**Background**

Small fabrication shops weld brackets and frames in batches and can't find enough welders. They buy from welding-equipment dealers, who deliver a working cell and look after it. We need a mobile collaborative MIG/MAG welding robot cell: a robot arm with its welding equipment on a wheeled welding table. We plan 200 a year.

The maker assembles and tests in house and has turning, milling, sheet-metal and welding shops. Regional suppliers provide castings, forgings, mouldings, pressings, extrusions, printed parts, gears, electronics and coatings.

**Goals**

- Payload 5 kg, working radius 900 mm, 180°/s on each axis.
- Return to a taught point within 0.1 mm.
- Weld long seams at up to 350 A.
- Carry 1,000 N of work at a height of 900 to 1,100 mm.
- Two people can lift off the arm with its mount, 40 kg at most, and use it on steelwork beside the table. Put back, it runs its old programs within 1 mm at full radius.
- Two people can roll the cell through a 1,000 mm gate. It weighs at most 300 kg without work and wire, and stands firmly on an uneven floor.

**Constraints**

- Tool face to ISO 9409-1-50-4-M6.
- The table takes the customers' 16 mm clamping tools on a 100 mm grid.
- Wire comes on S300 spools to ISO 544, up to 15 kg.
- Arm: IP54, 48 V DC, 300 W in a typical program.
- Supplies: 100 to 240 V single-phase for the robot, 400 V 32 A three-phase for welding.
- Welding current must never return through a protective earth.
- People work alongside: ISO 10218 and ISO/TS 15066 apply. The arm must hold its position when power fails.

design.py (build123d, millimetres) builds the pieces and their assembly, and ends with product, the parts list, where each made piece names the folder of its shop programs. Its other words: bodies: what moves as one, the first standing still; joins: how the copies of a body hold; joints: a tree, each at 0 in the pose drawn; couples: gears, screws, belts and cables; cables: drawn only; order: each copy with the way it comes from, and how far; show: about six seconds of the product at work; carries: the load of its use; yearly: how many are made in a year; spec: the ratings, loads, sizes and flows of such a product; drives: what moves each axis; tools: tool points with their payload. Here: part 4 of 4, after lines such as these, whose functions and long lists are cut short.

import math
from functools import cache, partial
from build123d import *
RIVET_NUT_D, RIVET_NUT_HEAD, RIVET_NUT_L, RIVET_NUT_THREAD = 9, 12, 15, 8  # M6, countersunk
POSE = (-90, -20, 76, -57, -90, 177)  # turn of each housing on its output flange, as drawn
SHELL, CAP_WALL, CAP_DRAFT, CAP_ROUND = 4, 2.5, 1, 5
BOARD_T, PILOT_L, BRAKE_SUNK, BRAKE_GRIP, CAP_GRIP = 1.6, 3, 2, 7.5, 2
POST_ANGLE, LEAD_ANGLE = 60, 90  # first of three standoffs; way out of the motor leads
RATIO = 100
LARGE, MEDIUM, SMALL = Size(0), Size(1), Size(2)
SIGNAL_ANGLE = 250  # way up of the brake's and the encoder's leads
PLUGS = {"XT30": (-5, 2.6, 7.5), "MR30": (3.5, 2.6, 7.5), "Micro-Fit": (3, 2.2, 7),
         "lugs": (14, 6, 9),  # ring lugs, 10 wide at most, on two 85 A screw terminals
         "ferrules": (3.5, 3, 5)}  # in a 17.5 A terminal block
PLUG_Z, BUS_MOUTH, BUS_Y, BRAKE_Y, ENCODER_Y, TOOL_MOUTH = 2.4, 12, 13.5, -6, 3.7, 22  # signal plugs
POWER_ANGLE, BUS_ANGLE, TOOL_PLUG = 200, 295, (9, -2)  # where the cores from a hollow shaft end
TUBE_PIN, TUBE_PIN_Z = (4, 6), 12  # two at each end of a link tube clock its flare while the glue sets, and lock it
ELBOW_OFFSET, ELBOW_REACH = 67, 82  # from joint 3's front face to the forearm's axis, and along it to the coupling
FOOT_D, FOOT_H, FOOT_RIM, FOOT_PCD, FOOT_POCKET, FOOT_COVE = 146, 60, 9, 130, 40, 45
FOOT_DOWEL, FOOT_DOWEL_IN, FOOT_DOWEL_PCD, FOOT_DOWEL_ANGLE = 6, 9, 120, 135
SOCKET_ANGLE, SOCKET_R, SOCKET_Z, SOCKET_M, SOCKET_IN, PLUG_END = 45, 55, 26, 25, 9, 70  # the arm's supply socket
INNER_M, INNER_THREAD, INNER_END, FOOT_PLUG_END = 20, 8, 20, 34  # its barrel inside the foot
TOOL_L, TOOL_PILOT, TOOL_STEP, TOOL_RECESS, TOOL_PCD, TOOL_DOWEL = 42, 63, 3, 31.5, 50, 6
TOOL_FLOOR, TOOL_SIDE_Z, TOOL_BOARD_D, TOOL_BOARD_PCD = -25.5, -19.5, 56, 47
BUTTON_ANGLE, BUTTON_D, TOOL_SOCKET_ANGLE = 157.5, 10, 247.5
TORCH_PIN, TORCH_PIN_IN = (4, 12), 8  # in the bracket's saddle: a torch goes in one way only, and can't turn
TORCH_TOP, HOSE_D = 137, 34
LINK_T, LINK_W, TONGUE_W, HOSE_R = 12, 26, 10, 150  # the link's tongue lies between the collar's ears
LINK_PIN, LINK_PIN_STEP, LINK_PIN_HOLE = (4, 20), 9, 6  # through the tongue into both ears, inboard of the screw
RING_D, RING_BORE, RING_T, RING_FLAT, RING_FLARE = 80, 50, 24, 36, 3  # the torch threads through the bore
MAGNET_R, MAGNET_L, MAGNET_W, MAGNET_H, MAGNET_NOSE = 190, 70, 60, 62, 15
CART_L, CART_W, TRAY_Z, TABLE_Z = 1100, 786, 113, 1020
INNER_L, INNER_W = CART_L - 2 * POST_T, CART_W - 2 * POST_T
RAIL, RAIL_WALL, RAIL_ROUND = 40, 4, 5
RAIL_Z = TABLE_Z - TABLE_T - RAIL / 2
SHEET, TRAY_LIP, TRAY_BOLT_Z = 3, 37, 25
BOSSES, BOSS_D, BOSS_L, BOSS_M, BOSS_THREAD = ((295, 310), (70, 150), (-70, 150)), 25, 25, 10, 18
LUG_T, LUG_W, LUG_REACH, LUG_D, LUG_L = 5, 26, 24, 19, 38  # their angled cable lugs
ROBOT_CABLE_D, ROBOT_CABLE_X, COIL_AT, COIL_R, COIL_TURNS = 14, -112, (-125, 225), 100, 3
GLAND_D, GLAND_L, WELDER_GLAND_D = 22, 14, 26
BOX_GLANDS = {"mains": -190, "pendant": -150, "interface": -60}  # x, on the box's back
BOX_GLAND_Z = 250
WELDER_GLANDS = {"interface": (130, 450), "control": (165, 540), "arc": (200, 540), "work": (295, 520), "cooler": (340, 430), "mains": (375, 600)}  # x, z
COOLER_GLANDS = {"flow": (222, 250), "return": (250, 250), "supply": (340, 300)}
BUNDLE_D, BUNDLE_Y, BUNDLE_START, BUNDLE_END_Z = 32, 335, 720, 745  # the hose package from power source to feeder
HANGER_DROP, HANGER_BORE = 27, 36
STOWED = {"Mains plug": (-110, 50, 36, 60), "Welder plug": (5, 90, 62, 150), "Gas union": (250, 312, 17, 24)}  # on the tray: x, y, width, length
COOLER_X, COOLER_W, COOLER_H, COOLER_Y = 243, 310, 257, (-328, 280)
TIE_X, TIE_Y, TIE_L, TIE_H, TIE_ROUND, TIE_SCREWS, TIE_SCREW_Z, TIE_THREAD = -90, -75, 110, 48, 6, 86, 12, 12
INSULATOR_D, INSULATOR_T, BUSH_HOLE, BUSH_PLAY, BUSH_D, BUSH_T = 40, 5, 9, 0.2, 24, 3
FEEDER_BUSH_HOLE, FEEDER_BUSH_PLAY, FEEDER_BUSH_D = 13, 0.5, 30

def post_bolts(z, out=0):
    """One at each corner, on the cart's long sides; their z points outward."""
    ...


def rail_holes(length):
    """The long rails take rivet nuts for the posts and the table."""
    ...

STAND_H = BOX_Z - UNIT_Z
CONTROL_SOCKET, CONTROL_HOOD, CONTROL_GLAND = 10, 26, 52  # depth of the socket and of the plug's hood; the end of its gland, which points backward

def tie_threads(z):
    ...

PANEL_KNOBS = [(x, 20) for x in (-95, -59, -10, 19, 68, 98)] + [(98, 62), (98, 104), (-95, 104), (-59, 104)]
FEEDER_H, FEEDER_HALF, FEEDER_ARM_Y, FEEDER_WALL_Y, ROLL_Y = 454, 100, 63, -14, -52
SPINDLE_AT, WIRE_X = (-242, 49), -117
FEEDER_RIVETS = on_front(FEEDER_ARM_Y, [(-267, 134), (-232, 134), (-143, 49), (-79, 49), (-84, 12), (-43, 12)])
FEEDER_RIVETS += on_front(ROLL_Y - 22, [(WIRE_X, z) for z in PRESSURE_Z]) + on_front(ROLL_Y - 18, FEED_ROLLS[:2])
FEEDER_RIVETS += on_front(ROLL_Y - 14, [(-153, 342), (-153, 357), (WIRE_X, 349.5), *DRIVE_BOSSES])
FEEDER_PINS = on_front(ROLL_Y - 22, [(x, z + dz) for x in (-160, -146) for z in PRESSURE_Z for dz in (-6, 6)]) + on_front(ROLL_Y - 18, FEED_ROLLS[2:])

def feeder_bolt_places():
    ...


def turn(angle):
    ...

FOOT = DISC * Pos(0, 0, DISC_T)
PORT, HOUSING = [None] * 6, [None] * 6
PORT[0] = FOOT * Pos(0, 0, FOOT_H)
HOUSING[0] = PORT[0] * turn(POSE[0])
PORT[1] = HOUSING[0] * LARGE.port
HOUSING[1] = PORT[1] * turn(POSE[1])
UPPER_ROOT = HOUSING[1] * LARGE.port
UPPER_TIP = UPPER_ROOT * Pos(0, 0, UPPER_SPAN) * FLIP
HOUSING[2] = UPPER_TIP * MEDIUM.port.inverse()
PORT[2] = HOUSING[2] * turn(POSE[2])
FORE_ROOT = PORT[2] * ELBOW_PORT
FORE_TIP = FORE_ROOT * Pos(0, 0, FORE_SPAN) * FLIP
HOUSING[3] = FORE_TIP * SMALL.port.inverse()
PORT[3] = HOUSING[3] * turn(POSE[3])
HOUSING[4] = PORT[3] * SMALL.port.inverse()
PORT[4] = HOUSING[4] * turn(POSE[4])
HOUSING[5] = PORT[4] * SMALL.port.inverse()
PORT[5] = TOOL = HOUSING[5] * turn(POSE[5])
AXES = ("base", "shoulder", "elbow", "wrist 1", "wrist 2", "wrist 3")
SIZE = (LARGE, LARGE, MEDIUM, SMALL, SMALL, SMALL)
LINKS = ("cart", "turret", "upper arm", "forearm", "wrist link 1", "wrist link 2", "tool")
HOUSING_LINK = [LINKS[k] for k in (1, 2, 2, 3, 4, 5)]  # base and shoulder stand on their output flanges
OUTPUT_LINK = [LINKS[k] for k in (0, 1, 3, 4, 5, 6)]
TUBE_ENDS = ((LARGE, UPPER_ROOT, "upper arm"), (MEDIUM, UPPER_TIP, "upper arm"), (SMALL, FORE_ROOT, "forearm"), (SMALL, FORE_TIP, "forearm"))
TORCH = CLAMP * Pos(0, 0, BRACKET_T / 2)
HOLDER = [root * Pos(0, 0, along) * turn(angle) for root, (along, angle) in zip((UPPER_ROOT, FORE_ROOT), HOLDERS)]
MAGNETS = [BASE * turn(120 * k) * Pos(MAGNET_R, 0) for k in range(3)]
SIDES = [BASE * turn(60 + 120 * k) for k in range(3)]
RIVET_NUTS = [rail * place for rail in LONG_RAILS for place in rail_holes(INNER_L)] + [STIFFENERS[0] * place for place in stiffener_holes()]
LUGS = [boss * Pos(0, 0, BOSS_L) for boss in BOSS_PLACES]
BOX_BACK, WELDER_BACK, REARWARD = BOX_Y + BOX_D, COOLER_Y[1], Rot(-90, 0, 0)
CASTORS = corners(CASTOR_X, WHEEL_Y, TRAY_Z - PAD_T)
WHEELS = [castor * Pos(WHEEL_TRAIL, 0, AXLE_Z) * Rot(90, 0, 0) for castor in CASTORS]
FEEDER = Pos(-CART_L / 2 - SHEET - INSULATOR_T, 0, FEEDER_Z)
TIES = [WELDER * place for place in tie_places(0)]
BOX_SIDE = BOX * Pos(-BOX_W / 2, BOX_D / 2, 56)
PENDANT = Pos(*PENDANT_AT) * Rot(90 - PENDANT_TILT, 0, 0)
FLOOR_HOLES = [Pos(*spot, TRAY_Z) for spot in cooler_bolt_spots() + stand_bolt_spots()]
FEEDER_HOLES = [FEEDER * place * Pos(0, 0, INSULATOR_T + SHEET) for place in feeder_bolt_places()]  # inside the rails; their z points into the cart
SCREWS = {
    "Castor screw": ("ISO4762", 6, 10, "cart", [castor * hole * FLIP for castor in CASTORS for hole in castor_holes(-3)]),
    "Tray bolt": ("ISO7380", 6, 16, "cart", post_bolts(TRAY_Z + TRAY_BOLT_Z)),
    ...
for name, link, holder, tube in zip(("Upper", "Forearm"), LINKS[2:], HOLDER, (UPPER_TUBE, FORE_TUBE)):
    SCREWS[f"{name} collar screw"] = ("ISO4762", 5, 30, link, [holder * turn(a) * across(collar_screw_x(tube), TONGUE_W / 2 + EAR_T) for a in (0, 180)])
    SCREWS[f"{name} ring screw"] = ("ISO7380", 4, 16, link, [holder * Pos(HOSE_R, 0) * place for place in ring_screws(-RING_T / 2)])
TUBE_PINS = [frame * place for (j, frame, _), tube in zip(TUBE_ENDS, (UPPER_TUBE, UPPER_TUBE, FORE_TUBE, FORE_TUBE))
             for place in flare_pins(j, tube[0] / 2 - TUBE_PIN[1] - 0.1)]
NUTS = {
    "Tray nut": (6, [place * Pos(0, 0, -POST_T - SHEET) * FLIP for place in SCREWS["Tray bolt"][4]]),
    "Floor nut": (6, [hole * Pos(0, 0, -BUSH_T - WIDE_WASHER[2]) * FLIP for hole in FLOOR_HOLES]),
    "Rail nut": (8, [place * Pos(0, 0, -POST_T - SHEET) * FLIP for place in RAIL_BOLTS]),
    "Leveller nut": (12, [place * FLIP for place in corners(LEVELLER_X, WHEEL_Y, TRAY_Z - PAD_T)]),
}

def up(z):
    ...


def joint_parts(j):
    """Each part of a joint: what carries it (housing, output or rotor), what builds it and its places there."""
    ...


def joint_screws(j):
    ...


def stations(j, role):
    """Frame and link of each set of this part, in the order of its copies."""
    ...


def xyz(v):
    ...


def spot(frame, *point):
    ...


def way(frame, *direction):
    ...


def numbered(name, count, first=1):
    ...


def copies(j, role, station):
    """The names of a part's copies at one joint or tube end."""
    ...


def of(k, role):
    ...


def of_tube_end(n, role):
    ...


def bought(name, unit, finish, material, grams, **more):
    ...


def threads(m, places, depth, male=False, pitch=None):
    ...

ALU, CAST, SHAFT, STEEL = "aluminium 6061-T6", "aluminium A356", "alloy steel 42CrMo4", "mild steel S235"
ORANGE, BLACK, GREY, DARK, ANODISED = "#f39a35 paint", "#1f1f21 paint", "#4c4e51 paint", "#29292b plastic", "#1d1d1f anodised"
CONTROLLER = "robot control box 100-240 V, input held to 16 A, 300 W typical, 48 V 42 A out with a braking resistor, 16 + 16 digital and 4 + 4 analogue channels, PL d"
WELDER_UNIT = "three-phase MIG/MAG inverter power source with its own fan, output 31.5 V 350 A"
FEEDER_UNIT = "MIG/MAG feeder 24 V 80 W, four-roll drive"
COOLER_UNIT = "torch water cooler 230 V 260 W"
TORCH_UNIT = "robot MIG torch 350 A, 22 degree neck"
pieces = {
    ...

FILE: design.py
    **bought("Cooler", COOLER_UNIT, "#232325 paint", "steel", 20000, threads=threads(6, tie_threads(COOLER_H - TIE_SCREW_Z), TIE_THREAD)),
    **{k: v for name, whole in (("Control", CONTROLLER), ("Welder", WELDER_UNIT), ("Cooler", COOLER_UNIT), ("Feeder", FEEDER_UNIT))
       for k, v in bought(f"{name} gland", whole, DARK, "PA6", 15).items()},
    **bought("Mains plug", "earthed mains plug 250 V 16 A", DARK, "PA6", 50), **bought("Welder plug", "CEE plug 400 V 32 A, 3P + N + PE", DARK, "PA6", 260),
    **bought("Gas union", "hose union G1/4 for shielding gas", "brass", "brass", 25),
    **bought("Hose hanger magnet", "pot magnet 25 mm, 120 N, with a cable eye", DARK, "steel", 35),
    **bought("Rivet nut", "countersunk rivet nut M6", "zinc steel", "steel", 4, threads=threads(6, up(RIVET_NUT_THREAD - RIVET_NUT_L), RIVET_NUT_THREAD)),
    **bought("Welder case", WELDER_UNIT, "#d9dad5 paint", "steel", 41000, threads=threads(6, tie_threads(TIE_SCREW_Z), TIE_THREAD)),
    **bought("Welder bezel", WELDER_UNIT, "#3b3c3f plastic", "PC-ABS", 3600),
    **bought("Welder panel", WELDER_UNIT, "#c9cac5 paint", "steel", 300), **bought("Welder display", WELDER_UNIT, "#0e0e10 plastic", "PC", 10),
    **bought("Welder knob", WELDER_UNIT, DARK, "ABS", 3), **bought("Welder socket", WELDER_UNIT, "nickel", "brass", 25),
    **bought("Table boss", f"weld-on earthing boss {BOSS_D} x {BOSS_L}, M{BOSS_M}", "steel", STEEL, 85, threads=threads(BOSS_M, up(BOSS_L), BOSS_THREAD)),
    **bought("Cable lug", f"angled crimp lug 95 mm2, M{BOSS_M}, tinned", "nickel", "copper", 65),
    **bought("Lug washer", f"conical washer DIN 6796, M{BOSS_M}", "zinc steel", "spring steel", 6.5),
    **bought("Insulating pad", f"insulating washer {INSULATOR_D} x {BUSH_HOLE} x {INSULATOR_T}", DARK, "PA6-GF30", 8),
    **bought("Insulating bush", "flanged insulating bush M6", DARK, "PA6-GF30", 1.5),
    **bought("Feeder pad", f"insulating washer {INSULATOR_D} x {FEEDER_BUSH_HOLE} x {INSULATOR_T}", DARK, "PA6-GF30", 7.6),
    **bought("Feeder bush", "flanged insulating bush M8", DARK, "PA6-GF30", 3.2),
    **bought("Feeder washer", "wide washer ISO 7093, M8", "zinc steel", "steel", 6.2),
    **{k: v for name in ("Frame washer", "Floor washer") for k, v in bought(name, "wide washer ISO 7093, M6", "zinc steel", "steel", 2.8).items()},
    **bought("Locator washer", "clamping washer DIN 6340, M8", "blackened steel", "steel", 11),
    **bought("Feeder frame", FEEDER_UNIT, "#2f3032 paint", "steel", 8200, threads=threads(8, feeder_bolt_places(), 14)),
    **bought("Feeder drive", FEEDER_UNIT, BLACK, "aluminium", 2800),
    **bought("Feeder spindle", FEEDER_UNIT, DARK, "PA6", 400), **bought("Feed roll", FEEDER_UNIT, "blackened steel", "steel", 100),
    **bought("Feeder rivet", FEEDER_UNIT, "zinc steel", "steel", 2), **bought("Wire guide", FEEDER_UNIT, "nickel", "brass", 25),
    **bought("Feeder pin", FEEDER_UNIT, "zinc steel", "steel", 0.3), **bought("Wire nozzle", FEEDER_UNIT, "nickel", "brass", 5),
    **bought("Torch body", TORCH_UNIT, DARK, "PA6-GF30", 380), **bought("Torch neck", TORCH_UNIT, "chrome", "copper", 280),
    **bought("Torch nozzle", TORCH_UNIT, "chrome", "copper", 80),
    **bought("Arm socket", f"circular feed-through socket M{SOCKET_M}, two poles of 60 V 70 A and two for the bus, keyed", "nickel", "brass", 90,
             threads=threads(SOCKET_M, up(0), SOCKET_IN, True, 1.5) + threads(SOCKET_M, up(20), 10, True, 1)
             + threads(INNER_M, up(INNER_THREAD - INNER_END), INNER_THREAD, True, 1)),
    **bought("Foot plug", f"circular plug M{INNER_M}, two poles of 60 V 70 A and two for the bus, keyed, with crimp contacts", "nickel", "brass", 35,
             threads=threads(INNER_M, up(INNER_THREAD - INNER_END), INNER_THREAD, False, 1)),
    **bought("Arm plug", f"circular plug M{SOCKET_M}, two poles of 60 V 70 A and two for the bus, keyed", "nickel", "brass", 120,
             threads=threads(SOCKET_M, up(20), 10, False, 1)),
    **bought("Tool socket", "circular socket M8, 4 poles, 30 V 2 A, keyed", "nickel", "brass", 5, threads=threads(8, up(0), 8, True, 1)),
    **bought("Teach button", "push button 24 V, sealed", DARK, "PA6", 3),
    "Foot dowel": {"bought": f"ISO2338 {FOOT_DOWEL}x16"}, "Tool dowel": {"bought": f"ISO2338 {TOOL_DOWEL}x12"},
    **{name: {"bought": "ISO2338 {}x{}".format(*pin), "finish": "blackened steel"} for name, pin in (("Tube pin", TUBE_PIN), ("Link pin", LINK_PIN), ("Torch pin", TORCH_PIN))},
    **{name: {"bought": f"{kind} M{m}x{length}", "finish": "blackened steel" if name.endswith(("Tray bolt", "Magnet screw", "Tie screw", "ring screw")) else "zinc steel"}
       for name, (kind, m, length, _, _) in SCREWS.items()},
    **{name: {"bought": f"{'ISO4032' if m >= 10 else 'ISO7040'} M{m}"} for name, (m, _) in NUTS.items()},
}

# ---------------------------------------------------------------- what moves as one
bodies = {link: [] for link in LINKS}
bodies["cart"] += ["Tray-1"]
bodies["upper arm"] += ["Large flare-1", "Upper arm tube-1", "Medium flare-1", *numbered("Upper collar", 2), "Upper hose link-1"]
bodies["forearm"] += ["Elbow fitting-1", *numbered("Small flare", 2), "Forearm tube-1", *numbered("Forearm collar", 2), "Forearm hose link-1"]
bodies["tool"] += [f"{name}-1" for name in ("Tool flange", "Tool board", "Teach button", "Tool socket", "Tool dowel", "Torch bracket", "Torch pin",
                                             "Torch clamp", "Torch body", "Torch neck", "Torch nozzle")]
for n, link in enumerate(LINKS[2:4]):
    bodies[link] += [f"Hose ring-{n + 1}", f"Link pin-{n + 1}", *numbered("Tube pin", 4, 4 * n + 1)]
for name, (_, _, _, link, places) in SCREWS.items():
    bodies[link] += numbered(name, len(places))
for size in (LARGE, MEDIUM, SMALL):
    for role in joint_parts(size):
        for station, (_, link) in enumerate(stations(size, role)):
            bodies.setdefault(link, []).extend(copies(size, role, station))
for n in range(1, 5):
    bodies[f"castor {n}"], bodies[f"wheel {n}"] = [f"Castor fork-{n}"], [f"Castor wheel-{n}"]
for n in range(1, 4):
    bodies[f"magnet lever {n}"] = [f"Magnet lever-{n}"]


def hinge(name, on, moves, frame, **more):
    return {"name": name, "type": "hinge", "on": on, "moves": moves, "at": spot(frame, 0, 0, 0), "axis": way(frame, 0, 0, 1), **more}


# Folded backward, the two hose rings meet at 95 from straight; with the holders on, the controller stops the elbow at 86.
RANGES = [[-360, 360]] * 6
RANGES[2] = [180 - POSE[2] + fold for fold in (-160, 86)]
joints = [hinge(AXES[k], LINKS[k], LINKS[k + 1], HOUSING[k] * Pos(0, 0, SIZE[k].roller_z), range=RANGES[k]) for k in range(6)]
joints += [hinge(f"{AXES[k]} rotor", HOUSING_LINK[k], f"{AXES[k]} rotor", HOUSING[k] * Pos(0, 0, SIZE[k].stack_z)) for k in range(6)]
# The cart stands on its levelling feet, with the wheels 5 mm off the floor.
for n, (castor, wheel) in enumerate(zip(CASTORS, WHEELS), 1):
    joints += [hinge(f"castor {n}", "cart", f"castor {n}", castor * Pos(0, 0, -11)), hinge(f"wheel {n}", f"castor {n}", f"wheel {n}", wheel)]
joints += [hinge(f"magnet lever {n}", "cart", f"magnet lever {n}", magnet * Pos(0, 0, MAGNET_H - 7)) for n, magnet in enumerate(MAGNETS, 1)]

# The cup turns against the wave generator; base and shoulder carry their own motors round.
couples = [{"follows": f"{AXES[k]} rotor", "drive": AXES[k], "ratio": RATIO if k < 2 else -RATIO, "unit": True,
            "between": of(k, "wave generator") + of(k, "flexspline")} for k in range(6)]
drives = [{"joint": AXES[k], "by": of(k, "stator") + of(k, "rotor"), "rated": SIZE[k].rated_nm, "peak": SIZE[k].peak_nm, "speed": 180, "brake": True}
          for k in range(6)]

# Welds are MAG fillets; glue is two-part epoxy, the gaskets' adhesive back, or at wave generators and tail bearings a retaining compound that lets go with heat.
# Every screw without a lock nut takes medium threadlocker, but for those of the ABS caps and the acetal rings.
# Anaerobic sealant on both faces of the circular spline, round the flexspline's boss and under the screw heads in the output flange closes the
# grease's room between its three seals.
joins = [["Tray-1", pad, "weld"] for pad in numbered("Castor pad", 4)]
joins += [[rail, other, "weld"] for rail in numbered("Long rail", 2) for other in numbered("End rail", 2) + numbered("Stiffener", 2)]
joins += [[ear, other, "weld"] for ear in numbered("Handle ear", 2) for other in ("End rail-1", "Handle tube-1")]
# The posts' bolts set the cart square; welds inside the corners then keep it from racking
POST_NAMES = ("Left-hand post-1", "Right-hand post-1", "Left-hand post-2", "Right-hand post-2")
for post, long_rail, end_rail in zip(POST_NAMES, (1, 1, 2, 2), (2, 1, 1, 2)):
    joins += [[post, other, "weld"] for other in ("Tray-1", f"Long rail-{long_rail}", f"End rail-{end_rail}")]
RAIL_NUTS = len(rail_holes(INNER_L))
joins += [[nut, ("Long rail-1", "Long rail-2", "Stiffener-1")[n // RAIL_NUTS], "crimp"] for n, nut in enumerate(numbered("Rivet nut", len(RIVET_NUTS)))]
joins += [[f"Hose hanger magnet-{n}", f"Stiffener-{3 - n}", "magnet"] for n in (1, 2)] + [[f"{name}-1", "Tray-1", "rests"] for name in STOWED]
# On this table the magnets hold about 530 N m against tipping (the loaded arm asks 119, and 308 in a stop on the brakes). The two locators take
# the turning of such a stop, 1540 N each without any friction, and bring the base back to its taught place when it has been lifted off.
joins += [[magnet, "Plain table-1", "magnet"] for magnet in numbered("Magnet", 3)]
# The bosses are welded on all round before blackening; their ends and threads are masked, and take contact grease under the lugs.
joins += [[boss, "Perforated table-1" if x > 0 else "Plain table-1", "weld"] for boss, (x, _) in zip(numbered("Table boss", len(BOSSES)), BOSSES)]
joins += [["Pendant shell-1", "Pendant cradle-1", "rests"]]
joins += [[dowel, "Adapter disc-1", "press"] for dowel in numbered("Foot dowel", 2)]
joins += [["Tool dowel-1", "Tool flange-1", "press"], ["Torch pin-1", "Torch bracket-1", "press"], ["Teach button-1", "Tool flange-1", "glue"]]
joins += [["Link pin-1", "Upper hose link-1", "press"], ["Link pin-2", "Forearm hose link-1", "press"]]
joins += [["Torch body-1", jaw, "clamp"] for jaw in ("Torch bracket-1", "Torch clamp-1")]
joins += [[collar, tube, "clamp"] for name, tube in (("Upper", "Upper arm tube-1"), ("Forearm", "Forearm tube-1")) for collar in numbered(f"{name} collar", 2)]
FLARES = ("Large flare-1", "Medium flare-1", "Small flare-1", "Small flare-2")
for n, flare in enumerate(FLARES):
    joins += [[flare, "Upper arm tube-1" if n < 2 else "Forearm tube-1", "glue"], [*of_tube_end(n, "dowel"), flare, "press"]]
    joins += [[pin, flare, "press"] for pin in numbered("Tube pin", 2, 2 * n + 1)]
for k in range(6):
    for part, seat, how in (("stator", "motor carrier", "glue"), ("rotor", "rotor shaft", "glue"), ("wave generator", "rotor shaft", "glue"),
                            ("cross pin", "wave generator", "press"), ("ball inner ring", "rotor shaft", "press"), ("tail outer ring", "encoder reader", "glue"),
                            ("shaft seal", "motor carrier", "press"), ("inner seal", "wave generator", "press"), ("lip seal", "retainer", "press"),
                            ("cable sleeve", "output shaft", "glue"), ("dowel", "output flange", "press"),
                            ("hub pin", "output shaft", "press"), ("spline pin", "gear case", "press"), ("case pin", "gear case", "press"), ("gasket", "housing", "glue")):
        joins += [[copy, *of(k, seat), how] for copy in of(k, part)]


# ---------------------------------------------------------------- order of assembly
def put(names, frame=Location(), direction=(0, 0, 1), travel=200):
    return {"put": [names] if isinstance(names, str) else list(names), "from": way(frame, *direction), "travel": travel}


def driven(names, places, travel=60):
    """One step for each direction from which these screws or nuts come."""
    ways = {}
    for name, place in zip(names, places):
        ways.setdefault(tuple(way(place, 0, 0, 1)), []).append(name)
    return [{"put": group, "from": list(direction), "travel": travel} for direction, group in ways.items()]


def fasten(name, part=slice(None)):
    places = SCREWS[name][4] if name in SCREWS else NUTS[name][1]
    return driven(numbered(name, len(places))[part], places[part])


def group(name, *steps):
    return {"group": name, "steps": list(steps)}


def joint_steps(k):
    """Builds joint k on the bench. The two splines are meshed first; the motor comes after them, and is turned slowly as its cam enters the cup."""
    j, axis, frame = SIZE[k], AXES[k], HOUSING[k]
    front = lambda *roles: put([c for role in roles for c in ([role] if role[0] == "@" else of(k, role))], frame, (0, 0, -1))
    rear = lambda *roles: put([c for role in roles for c in ([role] if role[0] == "@" else of(k, role))], frame)
    first = lambda role: {"put": of(k, role)}
    radially = lambda role, frame: driven(of(k, role), [frame * place for place in joint_parts(j)[role][2]])
    balls = list(zip(of(k, "ball inner ring"), of(k, "ball outer ring")))
    return [
        group(f"{axis} rotor set", first("rotor shaft"), rear("rotor"), put(balls[0], frame, (0, 0, -1)), put(balls[1], frame)),
        group(f"{axis} cam", first("wave generator"), front("inner seal")),
        group(f"{axis} motor", first("motor carrier"), rear("stator"), rear(f"@{axis} rotor set"), front("shaft seal"), rear("wave spring"), rear("rear flange"),
              rear("lead bush"), rear("rear screw"), rear("board standoff"), front(f"@{axis} cam"), *radially("cross pin", frame),
              rear("brake", "brake disc"), rear("brake screw"), rear("motor encoder ring"), *radially("set screw", frame)),
        group(f"{axis} cup", first("output shaft"), front("hub pin"), front("flexspline"), front("friction shim")),
        group(f"{axis} bearing", first("bearing clamp"), front("roller inner ring", "roller outer ring")),
        group(f"{axis} reader", first("encoder reader"), rear("tail inner ring", "tail outer ring")),
        group(f"{axis} seal ring", first("retainer"), front("lip seal")),
        group(f"{axis} flange", first("output flange"), put(of(k, "dowel"), PORT[k], (1, 0, 0), 30)),
        group(f"{axis} cartridge", first("gear case"), rear("spline pin"), rear("case pin"), rear("circular spline"), front(f"@{axis} cup"), rear(f"@{axis} motor"),
              front("spline screw"), front(f"@{axis} bearing"), rear(f"@{axis} reader"), rear("reader screw"),
              rear("output encoder ring"), *radially("output set screw", PORT[k])),
        group(f"{axis} joint", first("housing"), front(f"@{axis} cartridge"), front(f"@{axis} seal ring"), front("retainer screw"), front(f"@{axis} flange"),
              front("bearing screw"), front("flexspline screw"), front("cable sleeve"), rear("drive board"), rear("cap standoff"), rear("gasket")),
    ]


def couple(j, port, names):
    """The radial screws of a coupling, then its band."""
    return [*driven(names("coupling screw"), [port * place for place in joint_screws(j)["coupling screw"][2]], 30), {"put": names("band"), "in_place": "opened"}]


def couple_joint(k):
    return couple(SIZE[k], PORT[k], lambda role: of(k, role))


def couple_tube(n):
    return couple(*TUBE_ENDS[n][:2], lambda role: of_tube_end(n, role))


def link_steps(name, tube, ends):
    return group(name, {"put": [tube]}, *[step for n in ends for step in (
        put(FLARES[n], TUBE_ENDS[n][1], (0, 0, -1)), *driven(numbered("Tube pin", 2, 2 * n + 1), TUBE_PINS[2 * n:], 30),
        put(of_tube_end(n, "dowel"), TUBE_ENDS[n][1], (1, 0, 0), 30))])


def holder_steps(name, n):
    holder = HOLDER[n]
    return [group(f"hose guide {n + 1}", {"put": [f"{name} hose link-1"]}, put(f"Link pin-{n + 1}", holder, (0, 1, 0), 40),
                  put(f"Hose ring-{n + 1}", holder, (1, 0, 0), 60), *fasten(f"{name} ring screw")),
            put(f"{name} collar-2", holder, (0, -1, 0), 60), put(f"@hose guide {n + 1}", holder, (0, 1, 0), 60), put(f"{name} collar-1", holder, (0, 1, 0), 60),
            *fasten(f"{name} collar screw")]


def unit(*names):
    return [copy for name, count in names for copy in numbered(name, count)]


def from_front(names, lift):
    """Goes into the finished cart from its open front, and is set down."""
    return {"put": names, "path": [[0, 0, lift], [0, -800, 0]]}


DOWN, LEFT, FRONT = (0, 0, -1), (-1, 0, 0), (0, -1, 0)
order = [
    *[step for k in range(6) for step in joint_steps(k)],
    link_steps("upper link", "Upper arm tube-1", (0, 1)),
    link_steps("forearm link", "Forearm tube-1", (2, 3)),
    group("tool head", {"put": ["Tool flange-1"]}, put("Teach button-1", TOOL * turn(BUTTON_ANGLE), (1, 0, 0)),
          put("Tool socket-1", TOOL * turn(TOOL_SOCKET_ANGLE), (1, 0, 0)), put("Tool board-1", TOOL), *fasten("Tool board screw"), put("Tool dowel-1", TOOL, DOWN)),
    group("magnetic base", {"put": ["Deck-1"]}, *[put(f"Side plate-{n}", side, (1, 0, 0)) for n, side in enumerate(SIDES, 1)], *fasten("Deck screw"),
          *[put([f"Magnet-{n}", f"Magnet lever-{n}"]) for n in (1, 2, 3)], *fasten("Magnet screw"), put("Adapter disc-1"), *fasten("Disc bolt"),
          put(numbered("Foot dowel", 2))),
    group("arm", {"put": ["@magnetic base"]}, put("Foot-1"), *fasten("Foot bolt"), put("Arm socket-1", FOOT * turn(SOCKET_ANGLE), (1, 0, 0)),
          {"put": ["Foot plug-1"], "path": [xyz(Vector(way(FOOT * turn(SOCKET_ANGLE), -1, 0, 0)) * 2 * INNER_THREAD), [0, 0, FOOT_H]]},
          put("@base joint", PORT[0]), *couple_joint(0), put("@shoulder joint", PORT[1]), *couple_joint(1),
          put("@upper link", UPPER_ROOT), *couple_tube(0), put("@elbow joint", UPPER_TIP, DOWN), *couple_tube(1),
          put("Elbow fitting-1", PORT[2], DOWN), *couple_joint(2), put("@forearm link", FORE_ROOT), *couple_tube(2),
          put("@wrist 1 joint", FORE_TIP, DOWN), *couple_tube(3), put("@wrist 2 joint", PORT[3], DOWN), *couple_joint(3),
          put("@wrist 3 joint", PORT[4], DOWN), *couple_joint(4), put("@tool head", PORT[5], DOWN), *couple_joint(5),
          *[put(of(k, role), HOUSING[k], travel=70) for k in range(6) for role in ("cap", "cap screw")]),  # once the boards are wired
    group("top frame", {"put": ["Long rail-1"]}, put(numbered("End rail", 2)), put(numbered("Stiffener", 2)), put("Long rail-2"),
          put(numbered("Handle ear", 2), direction=(1, 0, 0)), put("Handle tube-1"), *driven(numbered("Rivet nut", len(RIVET_NUTS)), RIVET_NUTS, 30)),
    {"put": ["Tray-1"]}, put(numbered("Castor pad", 4), direction=DOWN),
    put(POST_NAMES), *fasten("Tray bolt"), *fasten("Tray nut"), put("@top frame"),
    *driven(numbered("Frame washer", 4), post_bolts(RAIL_Z)), *fasten("Frame bolt"),
    *[put([f"Castor {part}-{n}" for part in ("plate", "fork", "wheel")], direction=DOWN) for n in range(1, 5)], *fasten("Castor screw"),
    *[group(f"leveller {n}", {"put": [f"Levelling foot-{n}"]}, put(f"Leveller nut-{n}")) for n in range(1, 5)],
    *[put(f"@leveller {n}", direction=DOWN) for n in range(1, 5)],
    group("right half", {"put": ["Perforated table-1"]}, put(numbered("Table boss", 2), direction=DOWN, travel=30)),
    group("left half", {"put": ["Plain table-1"]}, put("Table boss-3", direction=DOWN, travel=30)),
    put("@right half"), put("@left half"), *fasten("Table screw"),
    *[put(numbered(name, len(BOSSES)), direction=DOWN, travel=60) for name in ("Cable lug", "Lug washer")], *fasten("Lug screw"),
    put(numbered("Locator", 2)), put(numbered("Locator washer", 2), direction=DOWN, travel=60), *fasten("Locator screw"),
    put(numbered("Hose hanger magnet", 2), direction=DOWN, travel=60),
    put(numbered("Insulating bush", len(FLOOR_HOLES)), direction=DOWN, travel=30), from_front(numbered("Insulating pad", len(FLOOR_HOLES)), TRAY_LIP + 5),
    from_front(unit(("Cooler", 1), ("Cooler gland", len(COOLER_GLANDS))), TRAY_LIP + 5), from_front(numbered("Box stand", 2), TRAY_LIP + 5),
    from_front(numbered("Floor bolt", len(FLOOR_HOLES)), STAND_H + 30), put(numbered("Floor washer", len(FLOOR_HOLES)), direction=DOWN, travel=30),
    *fasten("Floor nut"), put([f"{name}-1" for name in STOWED], travel=100),
    from_front(unit(("Welder case", 1), ("Welder bezel", 1), ("Welder panel", 1), ("Welder display", 2), ("Welder knob", len(PANEL_KNOBS)), ("Welder socket", 2),
                    ("Welder gland", len(WELDER_GLANDS))), 12),
    *driven(numbered("Welder tie", 2), TIES), *fasten("Tie screw"),
    from_front(unit(("Control case", 1), ("Control door", 1), ("Control handle", 1), ("Control socket", 1), ("Control plug", 1), ("Control gland", len(BOX_GLANDS))), 5),
    put(numbered("Stand screw", 4), direction=DOWN, travel=250),
    put("Pendant cradle-1", direction=FRONT, travel=400), *fasten("Cradle screw"),
    {"put": unit(("Pendant shell", 1), ("Pendant face", 1), ("Stop button", 1), ("Pendant power button", 1)),
     "path": [xyz(Vector(way(PENDANT, 0, 1, 0)) * 30), xyz(Vector(way(PENDANT, 0, 0, 1)) * 45), [0, -300, 0]]},
    put(numbered("Feeder rail", 2), direction=LEFT), *fasten("Rail bolt"), *fasten("Rail nut"),

    *driven(numbered("Feeder bush", len(FEEDER_HOLES)), FEEDER_HOLES), put(numbered("Feeder pad", len(FEEDER_HOLES)), direction=LEFT, travel=30),
    put(unit(("Feeder frame", 1), ("Feeder drive", 1), ("Feeder spindle", 1), ("Feed roll", 4), ("Feeder rivet", len(FEEDER_RIVETS)), ("Wire guide", 1),
             ("Feeder pin", len(FEEDER_PINS)), ("Wire nozzle", 1), ("Feeder gland", 1)), direction=LEFT),
    *[group(f"feeder bolt {n}", {"put": [f"Feeder bolt-{n}"]}, put(f"Feeder washer-{n}", direction=LEFT, travel=30)) for n in range(1, 5)],
    *[put(f"@feeder bolt {n}", hole, travel=60) for n, hole in enumerate(FEEDER_HOLES, 1)],
    put("@arm"), put("Arm plug-1", FOOT * turn(SOCKET_ANGLE), (1, 0, 0), 40),
    group("torch mount", {"put": ["Torch bracket-1"]}, put("Torch pin-1", TOOL, (1, 0, 0), 40)),
    put("@torch mount", TOOL, DOWN, 100), *fasten("Bracket screw"), put(["Torch body-1", "Torch neck-1", "Torch nozzle-1"], TOOL, (1, 0, 0)),
    put("Torch clamp-1", TOOL, (1, 0, 0)), *fasten("Clamp screw"), *holder_steps("Upper", 0), *holder_steps("Forearm", 1),
]

SEAM = (((2, 4, -28, -26, 4, -2), 0.9), ((-1.2, -18.9, -31.7, -57.5, 0.3, 0.4), 0.8),
        ((-1, -22.5, -15.6, -45, 0.5, 0.2), 0.6), ((12.1, -21.4, -20.5, -47.9, 11.2, -6.6), 0.6), ((25, -20.2, -21.7, -44, 21.4, -14.1), 0.6),
        ((36.3, -19, -19.1, -33.6, 29.7, -21.7), 0.6), ((34.9, -2.2, -15.5, -9, 26.2, -20.9), 0.7), ((0, 0, 0, 0, 0, 0), 1.2))
show = [{"move": dict(zip(AXES, angles)), "seconds": seconds, "steady": 1 < n < len(SEAM) - 2} for n, (angles, seconds) in enumerate(SEAM)]

# ---------------------------------------------------------------- electrics
# Rails
#   100-240 V AC        earthed plug -> control box, with its own switch and fuse; 10 A at 230 V and full output, held to 16 A, which limits full output below 144 V and peaks below 225
#   48 V, 42 A          control box, through its 50 A fuse and two safety contactors -> control plug -> robot cable, 6 mm2 -> arm plug and socket ->
#                       foot plug -> red and black pair, from board to board. A weld takes 6 A, all six motors at their ratings 42, and their peaks
#                       together 66, which the box gives for two seconds on 225 V or more. Wherever the pair gets thinner, the board that it leaves has a fuse:
#                           into         mm2   bears A   fuse ahead   rated / peak A   it ends in
#                           base         4     55        50           42 / 66          screw terminals, 85 A
#                           shoulder     4     55        50           29 / 46          screw terminals, 85 A
#                           elbow        4     55        50           17 / 26          screw terminals, 85 A
#                           wrist 1      1.5   25        15           10 / 15          XT30, 15 A
#                           wrists 2, 3  1     18        10           6 / 10           XT30, 15 A
#                           tool board   1     18        10           0.7              Micro-Fit, and a 1 A fuse of its own
#                       The rail floats: the robot cable has no earth core, and its screen ends in the box
#   24 V, 1 A           control box -> pendant; on the tool board, stepped down from 48 V for the tool socket
#   12 V and 3.3 V      made on each drive board, for its gate drivers, its controller and its encoder
#   400 V AC, 25 A      earthed CEE plug -> power source, which feeds the cooler (230 V), the feeder (24 V, 5 A) and the arc (350 A);
#                       the mains leads and the gas hose are some metres long, and are drawn short, stowed on the tray
# Loads and inputs
#   motors              three-phase bridge on the joint's drive board (J5), three leads through the rear flange; 20 A peak in the large joints,
#                       11 at the elbow and 5 at the wrist
#   brakes              low-side switch on the same board (J6), two leads; 48 V pulsed to 24 V, and the springs close them when it fails
#   encoders            serial input of the same board (J7), one lead for both rings; the reader counts whole turns without power
#   bus                 CAN, a blue and white twisted pair, in at one of J3 and J4 and out at the other, ending on the tool board
#   teach button        input of the tool board (J3), two leads; tool socket: 24 V, one input and one output (J4)
#   stop button         two channels in the pendant cable; they drop the arc start signal, ramp the drives down, and open the 48 V contactors after 0.5 s
#   welder              arc start, gas test, wire jog, two set values, arc established and fault, in the interface cable
#   feeder              lead for motor and gas valve, 95 mm2 welding lead, gas hose and two coolant hoses, in one hose package; on to the torch in its hose
#   work lead           power source to a boss on the perforated table, and a strap from that half to the plain one, both 95 mm2 on bolted lugs;
#                       for work beside the cart, a loose 95 mm2 lead with a clamp, 5 m long and not drawn, is plugged into the power source in its place. The torch's body insulates
#                       the arc from the arm, and the earthed cases, the feeder's too, are bolted on through insulating pads and bushes,
#                       so that no welding current finds an earth core
#   fans                inside the control box, the power source and the cooler, on their own supplies
# Every lead in the arm ends in a keyed plug, or in a ring lug or ferrule; the boards carry the sockets and terminals, and the leads' ends aren't drawn
# Each length of harness comes made up and tested. Its lugs or ferrules and the bus plug pass the cable sleeve one after the other, from the output
# flange to the board, and it is drawn out the same way when the terminals' screws are undone.
def cable(d, finish, corners, radius=None):
    """A cable along straight runs between (body, frame, x, y, z) corners, which are rounded. A corner with a radius of 0 is a point that it passes."""
    points = [Vector(spot(frame, x, y, z)) for _, frame, x, y, z, *_ in corners]
    ways = [(b - a).normalized() for a, b in zip(points, points[1:])]
    through = [[corners[0][0], xyz(points[0]), xyz(ways[0])]]
    for corner, point, before, after in zip(corners[1:], points[1:], ways, ways[1:]):
        lead = (corner[5] if len(corner) > 5 else radius or 3.6 * d) * math.tan(math.radians(before.get_angle(after)) / 2)
        if lead < 0.2:
            through += [[corner[0], xyz(point), xyz((before + after).normalized())]]
        else:
            through += [[corner[0], xyz(point - before * lead), xyz(before)], [corner[0], xyz(point + after * lead), xyz(after)]]
    return {"d": d, "finish": finish, "through": through + [[corners[-1][0], xyz(points[-1]), xyz(ways[-1])]]}


# colour, pole of the 48 V plug (0: the bus pair), and place in a hollow shaft
CORES = (("#c4161c plastic", 1, (-1.2, 1.75)), ("black plastic", -1, (-1.2, -1.75)), ("#2b6fd6 plastic", 0, (1.8, 0)))
BUS_D, BEND = 2, 3.2  # the bus pair; radius of the bends at a board, in diameters
TOOL_PLUG_Z = TOOL_FLOOR + BOARD_T + PLUGS["Micro-Fit"][1]


def through_shaft(k, core):
    """From a terminal or plug near the board's centre, down the hollow shaft and out of the output flange."""
    j, (_, pole, (x, y)) = SIZE[k], core
    pitch, height, _ = PLUGS[j.shaft_plug]
    angle, mouth, centre = (POWER_ANGLE, (j.plug_mouths[0], pole * pitch / 2), (-x, y)) if pole else (BUS_ANGLE, (BUS_MOUTH, 0), (1.5, 1.5))
    board, top = (HOUSING_LINK[k], HOUSING[k] * turn(angle)), j.board_top + (height if pole else PLUG_Z)
    return [(*board, *mouth, top), (*board, *centre, top), (*board, *centre, j.rear_z), (OUTPUT_LINK[k], PORT[k], x, y, j.hub_z)]


def to_port(k, core, d):
    """From a terminal or plug at the board's rim, down along the housing's wall, and out through the middle of the side port."""
    j, (_, pole, (x, y)) = SIZE[k], core
    pitch, height, _ = PLUGS[j.port_plug]
    mouth, side, top = (j.plug_mouths[1], -pole * pitch / 2, j.board_top + height) if pole else (j.rim_mouth, BUS_Y, j.board_top + PLUG_Z)
    here, drop = (HOUSING_LINK[k], HOUSING[k]), math.sqrt((j.d / 2 - SHELL - d / 2 - 0.4) ** 2 - side ** 2)
    return [(*here, mouth, side, top), (*here, drop, side, top), (*here, drop, side, j.port_z + x), (*here, j.port_l - 3, -y, j.port_z + x)]


def in_foot(core):
    """A loose turn of slack, which takes up the base's twist, and on to the plug."""
    _, pole, (x, y) = core
    foot, z = ("cart", FOOT * turn(SOCKET_ANGLE)), SOCKET_Z + 4 * pole
    turn_of_slack = ((0, 32, z + 10), (-32, 32, z + 5), (-32, 0, z), (SOCKET_R - FOOT_PLUG_END, 0, z))
    return [("cart", PORT[0], x, y, z + 10 - FOOT_H), *[(*foot, *corner) for corner in turn_of_slack]]


def in_tool(core):
    """Another, over the tool board, for the last axis."""
    _, pole, (x, y) = core
    tool, z, plug_x = ("tool", TOOL), -14.4 + 2.2 * pole, TOOL_PLUG[0] + PLUGS["Micro-Fit"][0] * (1.5, -1, 0.5)[1 - pole]
    loop = [(*tool, *corner, z) for corner in ((x, y), (0, -19), (-20, -19), (-20, 21), (plug_x, 21))]
    return loop + [(*tool, plug_x, TOOL_PLUG[1] + reach, TOOL_PLUG_Z) for reach in (9, 0)]


def harness(core):
    large, medium, small = (j.wire_d if core[1] else BUS_D for j in (LARGE, MEDIUM, SMALL))
    x, y = core[2]
    port = lambda k, d: to_port(k, core, d)[::-1]
    runs = [(large, through_shaft(0, core) + in_foot(core)),
            (large, through_shaft(1, core) + port(0, large)),
            (large, to_port(1, core, large) + port(2, large)),
            (medium, through_shaft(2, core) + [("forearm", PORT[2], x, y, -ELBOW_OFFSET - x, 40)] + port(3, medium)),
            (small, through_shaft(3, core) + port(4, small)),
            (small, through_shaft(4, core) + port(5, small)),
            (small, through_shaft(5, core) + in_tool(core))]
    return [cable(d, core[0], run, BEND * d) for d, run in runs]


def joint_leads(k):
    j, link = SIZE[k], HOUSING_LINK[k]
    motor, signal = (link, HOUSING[k] * turn(LEAD_ANGLE)), (link, HOUSING[k] * turn(SIGNAL_ANGLE))
    (pitch, height, length), mouth, apart = PLUGS["MR30"], j.plug_mouths[2], j.lead_d + 0.1
    slot, past, end = (j.winding[0] + j.stator_d) / 4 - 0.3, j.brake_d / 2 + 1.3, j.stack_z + j.stack
    rise, top = mouth + length + BEND * j.lead_d, j.board_top + height
    leads = [cable(j.lead_d, colour, [(*motor, slot, n * apart, end), (*motor, slot, n * apart, j.carrier_end - 2.5), (*motor, past, n * apart, j.brake_z),
                                      (*motor, past, n * apart, j.rear_z + 3), (*motor, rise, n * pitch, top - 11), (*motor, rise, n * pitch, top),
                                      (*motor, mouth, n * pitch, top)], BEND * j.lead_d)
             for n, colour in ((-1, "#7a4a22 plastic"), (0, "black plastic"), (1, "grey plastic"))]
    rise, plug = j.notch_x + 2.5, j.board_top + PLUG_Z
    outlets = [(1, "white plastic", j.brake_d, BRAKE_Y + dy, j.brake_end - 3) for dy in (-0.6, 0.6)] + [(1.2, "grey plastic", j.reader_d, ENCODER_Y, j.reader_z + 2)]
    return leads + [cable(d, colour, [(*signal, math.sqrt((wall / 2) ** 2 - y * y), y, z), (*signal, rise, y, z), (*signal, rise, y, plug), (*signal, j.rim_mouth, y, plug)],
                          BEND * d) for d, colour, wall, y, z in outlets]


def on_cart(*points):
    return [("cart", Location(), *point) for point in points]


def hose_point(body, point, direction):
    return [body, list(point), xyz(Vector(direction).normalized())]


def through_ring(n):
    return [[LINKS[n + 2], spot(HOLDER[n], HOSE_R, 0, z), way(HOLDER[n], 0, 0, 1)] for z in (-RING_T / 2, RING_T / 2)]


cables = [run for core in CORES for run in harness(core)] + [lead for k in range(6) for lead in joint_leads(k)]
button, socket = ("tool", TOOL * turn(BUTTON_ANGLE)), ("tool", TOOL * turn(TOOL_SOCKET_ANGLE))
tool_plug_z = TOOL_FLOOR + BOARD_T + PLUG_Z
cables += [cable(1, "white plastic", [(*button, SMALL.port_d / 2 - 11, y, tool_plug_z), (*button, TOOL_MOUTH, y, tool_plug_z)]) for y in (-0.6, 0.6)]
cables += [cable(2.5, "grey plastic", [(*socket, SMALL.port_d / 2 - 8, 0, tool_plug_z), (*socket, TOOL_MOUTH, 0, tool_plug_z)])]

FLOOR, BUNDLE_Z = TRAY_Z + SHEET + 12, RAIL_Z - RAIL / 2 - HANGER_DROP
LUG_ENDS = [spot(lug, 0, -LUG_REACH, LUG_L) for lug in LUGS]
plug = FOOT * turn(SOCKET_ANGLE)


def from_box(name):
    """Out of a gland of the control box, to the first bend."""
    x = BOX_GLANDS[name]
    return [(x, BOX_BACK + GLAND_L, BOX_GLAND_Z), (x, 0, BOX_GLAND_Z)]


def from_back(glands, name, y=BUNDLE_Y):
    """Out of a gland of the power source or the cooler, to the first bend."""
    x, z = glands[name]
    return [(x, WELDER_BACK + GLAND_L, z), (x, y, z)]


def into_bundle(dx, dy):
    return [(WELDER_GLANDS["arc"][0] + dx, BUNDLE_Y + dy, z) for z in (BUNDLE_START - 50, BUNDLE_START + 10)]


def into_plug(name):
    x, y, width, _ = STOWED[name]
    return x, y, TRAY_Z + SHEET + width / 2


def robot_cable():
    """From the control plug round the coil, up behind the cart, and over the table's edge to the arm plug; it passes through nothing."""
    (x, y), half, d = COIL_AT, COIL_R + 5, ROBOT_CABLE_D
    start, behind, on_table = spot(BOX_SIDE, -CONTROL_SOCKET - CONTROL_HOOD / 2, CONTROL_GLAND, 0), CART_W / 2 + 45, TABLE_Z + d / 2
    square = ((-half, half), (half, half), (half, -half), (-half, -half)) * COIL_TURNS
    coil = [(x + dx, y + dy, TRAY_Z + SHEET + d / 2 + n * (d + 1) / 4, COIL_R) for n, (dx, dy) in enumerate(square)]
    lead_in = start, (start[0], -50, start[2]), (x - half - 60, -20, 190), (x - half, y - half - 25, coil[0][2])
    lead_out = (x - half, y + half - 30, coil[-1][2] + 5), (ROBOT_CABLE_X, behind, 330), (ROBOT_CABLE_X, behind, on_table), (-250, 130, on_table)
    return cable(d, "black rubber", on_cart(*lead_in, *coil, *lead_out) + [("cart", plug, SOCKET_R + PLUG_END + reach, 0, SOCKET_Z) for reach in (40, 0)], 45)


MAINS_X, PENDANT_X, ARC_X = BOX_GLANDS["mains"], BOX_GLANDS["pendant"], WELDER_GLANDS["arc"][0]
MAINS_PLUG, WELDER_PLUG, GAS_UNION = into_plug("Mains plug"), into_plug("Welder plug"), into_plug("Gas union")
cables += [
    robot_cable(),
    # This one goes down under the table's seam, clear of its holes and of the spatter that falls through them.
    cable(8, "black rubber", [("cart", PENDANT, 135, 190, 0), ("cart", PENDANT, 135, 190, -70), *on_cart(
        (10, 220, 790), (10, 220, 230), (PENDANT_X, 60, 230), *from_box("pendant")[::-1])], 45),  # pendant cable
    cable(8, "black rubber", on_cart(*from_box("interface"), (28, 110, 215), (28, 220, FLOOR), (28, BUNDLE_Y, FLOOR), (WELDER_GLANDS["interface"][0], BUNDLE_Y, FLOOR),
                                     *from_back(WELDER_GLANDS, "interface")[::-1]), 36),  # interface cable
    cable(8, "black rubber", on_cart(*from_box("mains"), (MAINS_X, 92, MAINS_PLUG[2]), (MAINS_PLUG[0], 92, MAINS_PLUG[2]), MAINS_PLUG), 30),  # mains lead of the control box
    cable(14, "black rubber", on_cart(*from_back(WELDER_GLANDS, "mains", 368), (WELDER_GLANDS["mains"][0], 368, WELDER_PLUG[2]),
                                      (WELDER_PLUG[0], 368, WELDER_PLUG[2]), WELDER_PLUG), 50),  # mains lead of the power source
    cable(8, "black rubber", on_cart(*from_back(WELDER_GLANDS, "cooler"), *from_back(COOLER_GLANDS, "supply")[::-1]), 35),  # cooler's supply
    cable(LUG_D, "black rubber", on_cart(*from_back(WELDER_GLANDS, "work", 356), (*LUG_ENDS[0][:2], LUG_ENDS[0][2] - 100), LUG_ENDS[0]), 3 * LUG_D),  # work lead
    cable(LUG_D, "black rubber", on_cart(LUG_ENDS[1], *[(x, y, z - 60) for x, y, z in LUG_ENDS[1:]], LUG_ENDS[2]), 3 * LUG_D),  # strap between the halves
    cable(LUG_D, "black rubber", on_cart(*from_back(WELDER_GLANDS, "arc", 362), *into_bundle(0, 6)), 3 * LUG_D),  # welding lead
    cable(8, "black rubber", on_cart(*from_back(WELDER_GLANDS, "control", BUNDLE_Y - 11), (WELDER_GLANDS["control"][0], BUNDLE_Y - 11, 585), *into_bundle(-4, -11)), 26),  # feeder's lead
    *[cable(8, colour, on_cart(*from_back(COOLER_GLANDS, name, BUNDLE_Y + dy), (COOLER_GLANDS[name][0], BUNDLE_Y + dy, 570), *into_bundle(dx, dy)), 28)
      for name, colour, dx, dy in (("flow", "#2b6fd6 rubber", 4, -11), ("return", "#c4161c rubber", 10.3, -6))],  # coolant
    cable(8, "black rubber", on_cart(GAS_UNION, (GAS_UNION[0], 350, GAS_UNION[2]), (ARC_X - 30, 350, GAS_UNION[2]), (ARC_X - 30, 350, 570), *into_bundle(-10.3, -6)), 30),  # gas
    cable(BUNDLE_D, "black rubber", on_cart((ARC_X, BUNDLE_Y, BUNDLE_START), (ARC_X, BUNDLE_Y, BUNDLE_Z), (-425, BUNDLE_Y, BUNDLE_Z), (-425, 0, BUNDLE_Z),
                                            (-425, 0, BUNDLE_END_Z), (FEEDER.position.X + GLAND_L, 0, BUNDLE_END_Z)), 3 * BUNDLE_D),  # hose package
    {"d": HOSE_D, "finish": "#58595b rubber", "through": [  # torch hose
        ["cart", spot(FEEDER, WIRE_X, ROLL_Y - 3, 458), [0.3, 0, 0.95]], hose_point("cart", (-590, -58, 1140), (0.36, -0.1, 0.93)),
        hose_point("upper arm", (-488, -108, 1335), (0.52, -0.42, 0.74)), *through_ring(0), hose_point("upper arm", (-392, -175, 1585), (0.3, 0.08, 0.95)),
        hose_point("forearm", (-245, -171, 1702), (1, 0, 0)), *through_ring(1), hose_point("forearm", (0, -200, 1624), (0.85, -0.35, 0.35)),
        hose_point("forearm", (38, -216, 1725), (0.14, -0.03, 0.98)),
        hose_point("wrist link 1", (175, -240, 1943), (1, -0.1, 0)), hose_point("tool", (345, -268, 1750), (0.27, -0.15, -0.95)),
        ["tool", spot(TORCH, 0, 0, TORCH_TOP), way(TORCH, 0, 0, -1)], ["tool", spot(TORCH, 0, 0, 100), way(TORCH, 0, 0, -1)]]},
]

product = {
    "name": "Mobile collaborative MIG/MAG welding cell",
    "yearly": 200,
    "pieces": pieces,
    "bodies": bodies,
    "joins": joins,
    "joints": joints,
    "couples": couples,
    "drives": drives,
    "tools": [{"on": "Tool flange-1", "at": spot(TOOL, 0, 0, -TOOL_L), "payload_kg": 5}],
    "carries": [{"on": ["Perforated table-1"], "newtons": 1000}],
    "cables": cables,
    "order": order,
    "show": show,
    # Volts, watts (in a typical program) and IP number are the arm's; the power source has its own three-phase supply
    "spec": {"grams": 250000, "volts": 48, "watts": 300, "ip": 54, "mates": [["Tool flange-1", f"PCD {TOOL_PCD}"]]},
}
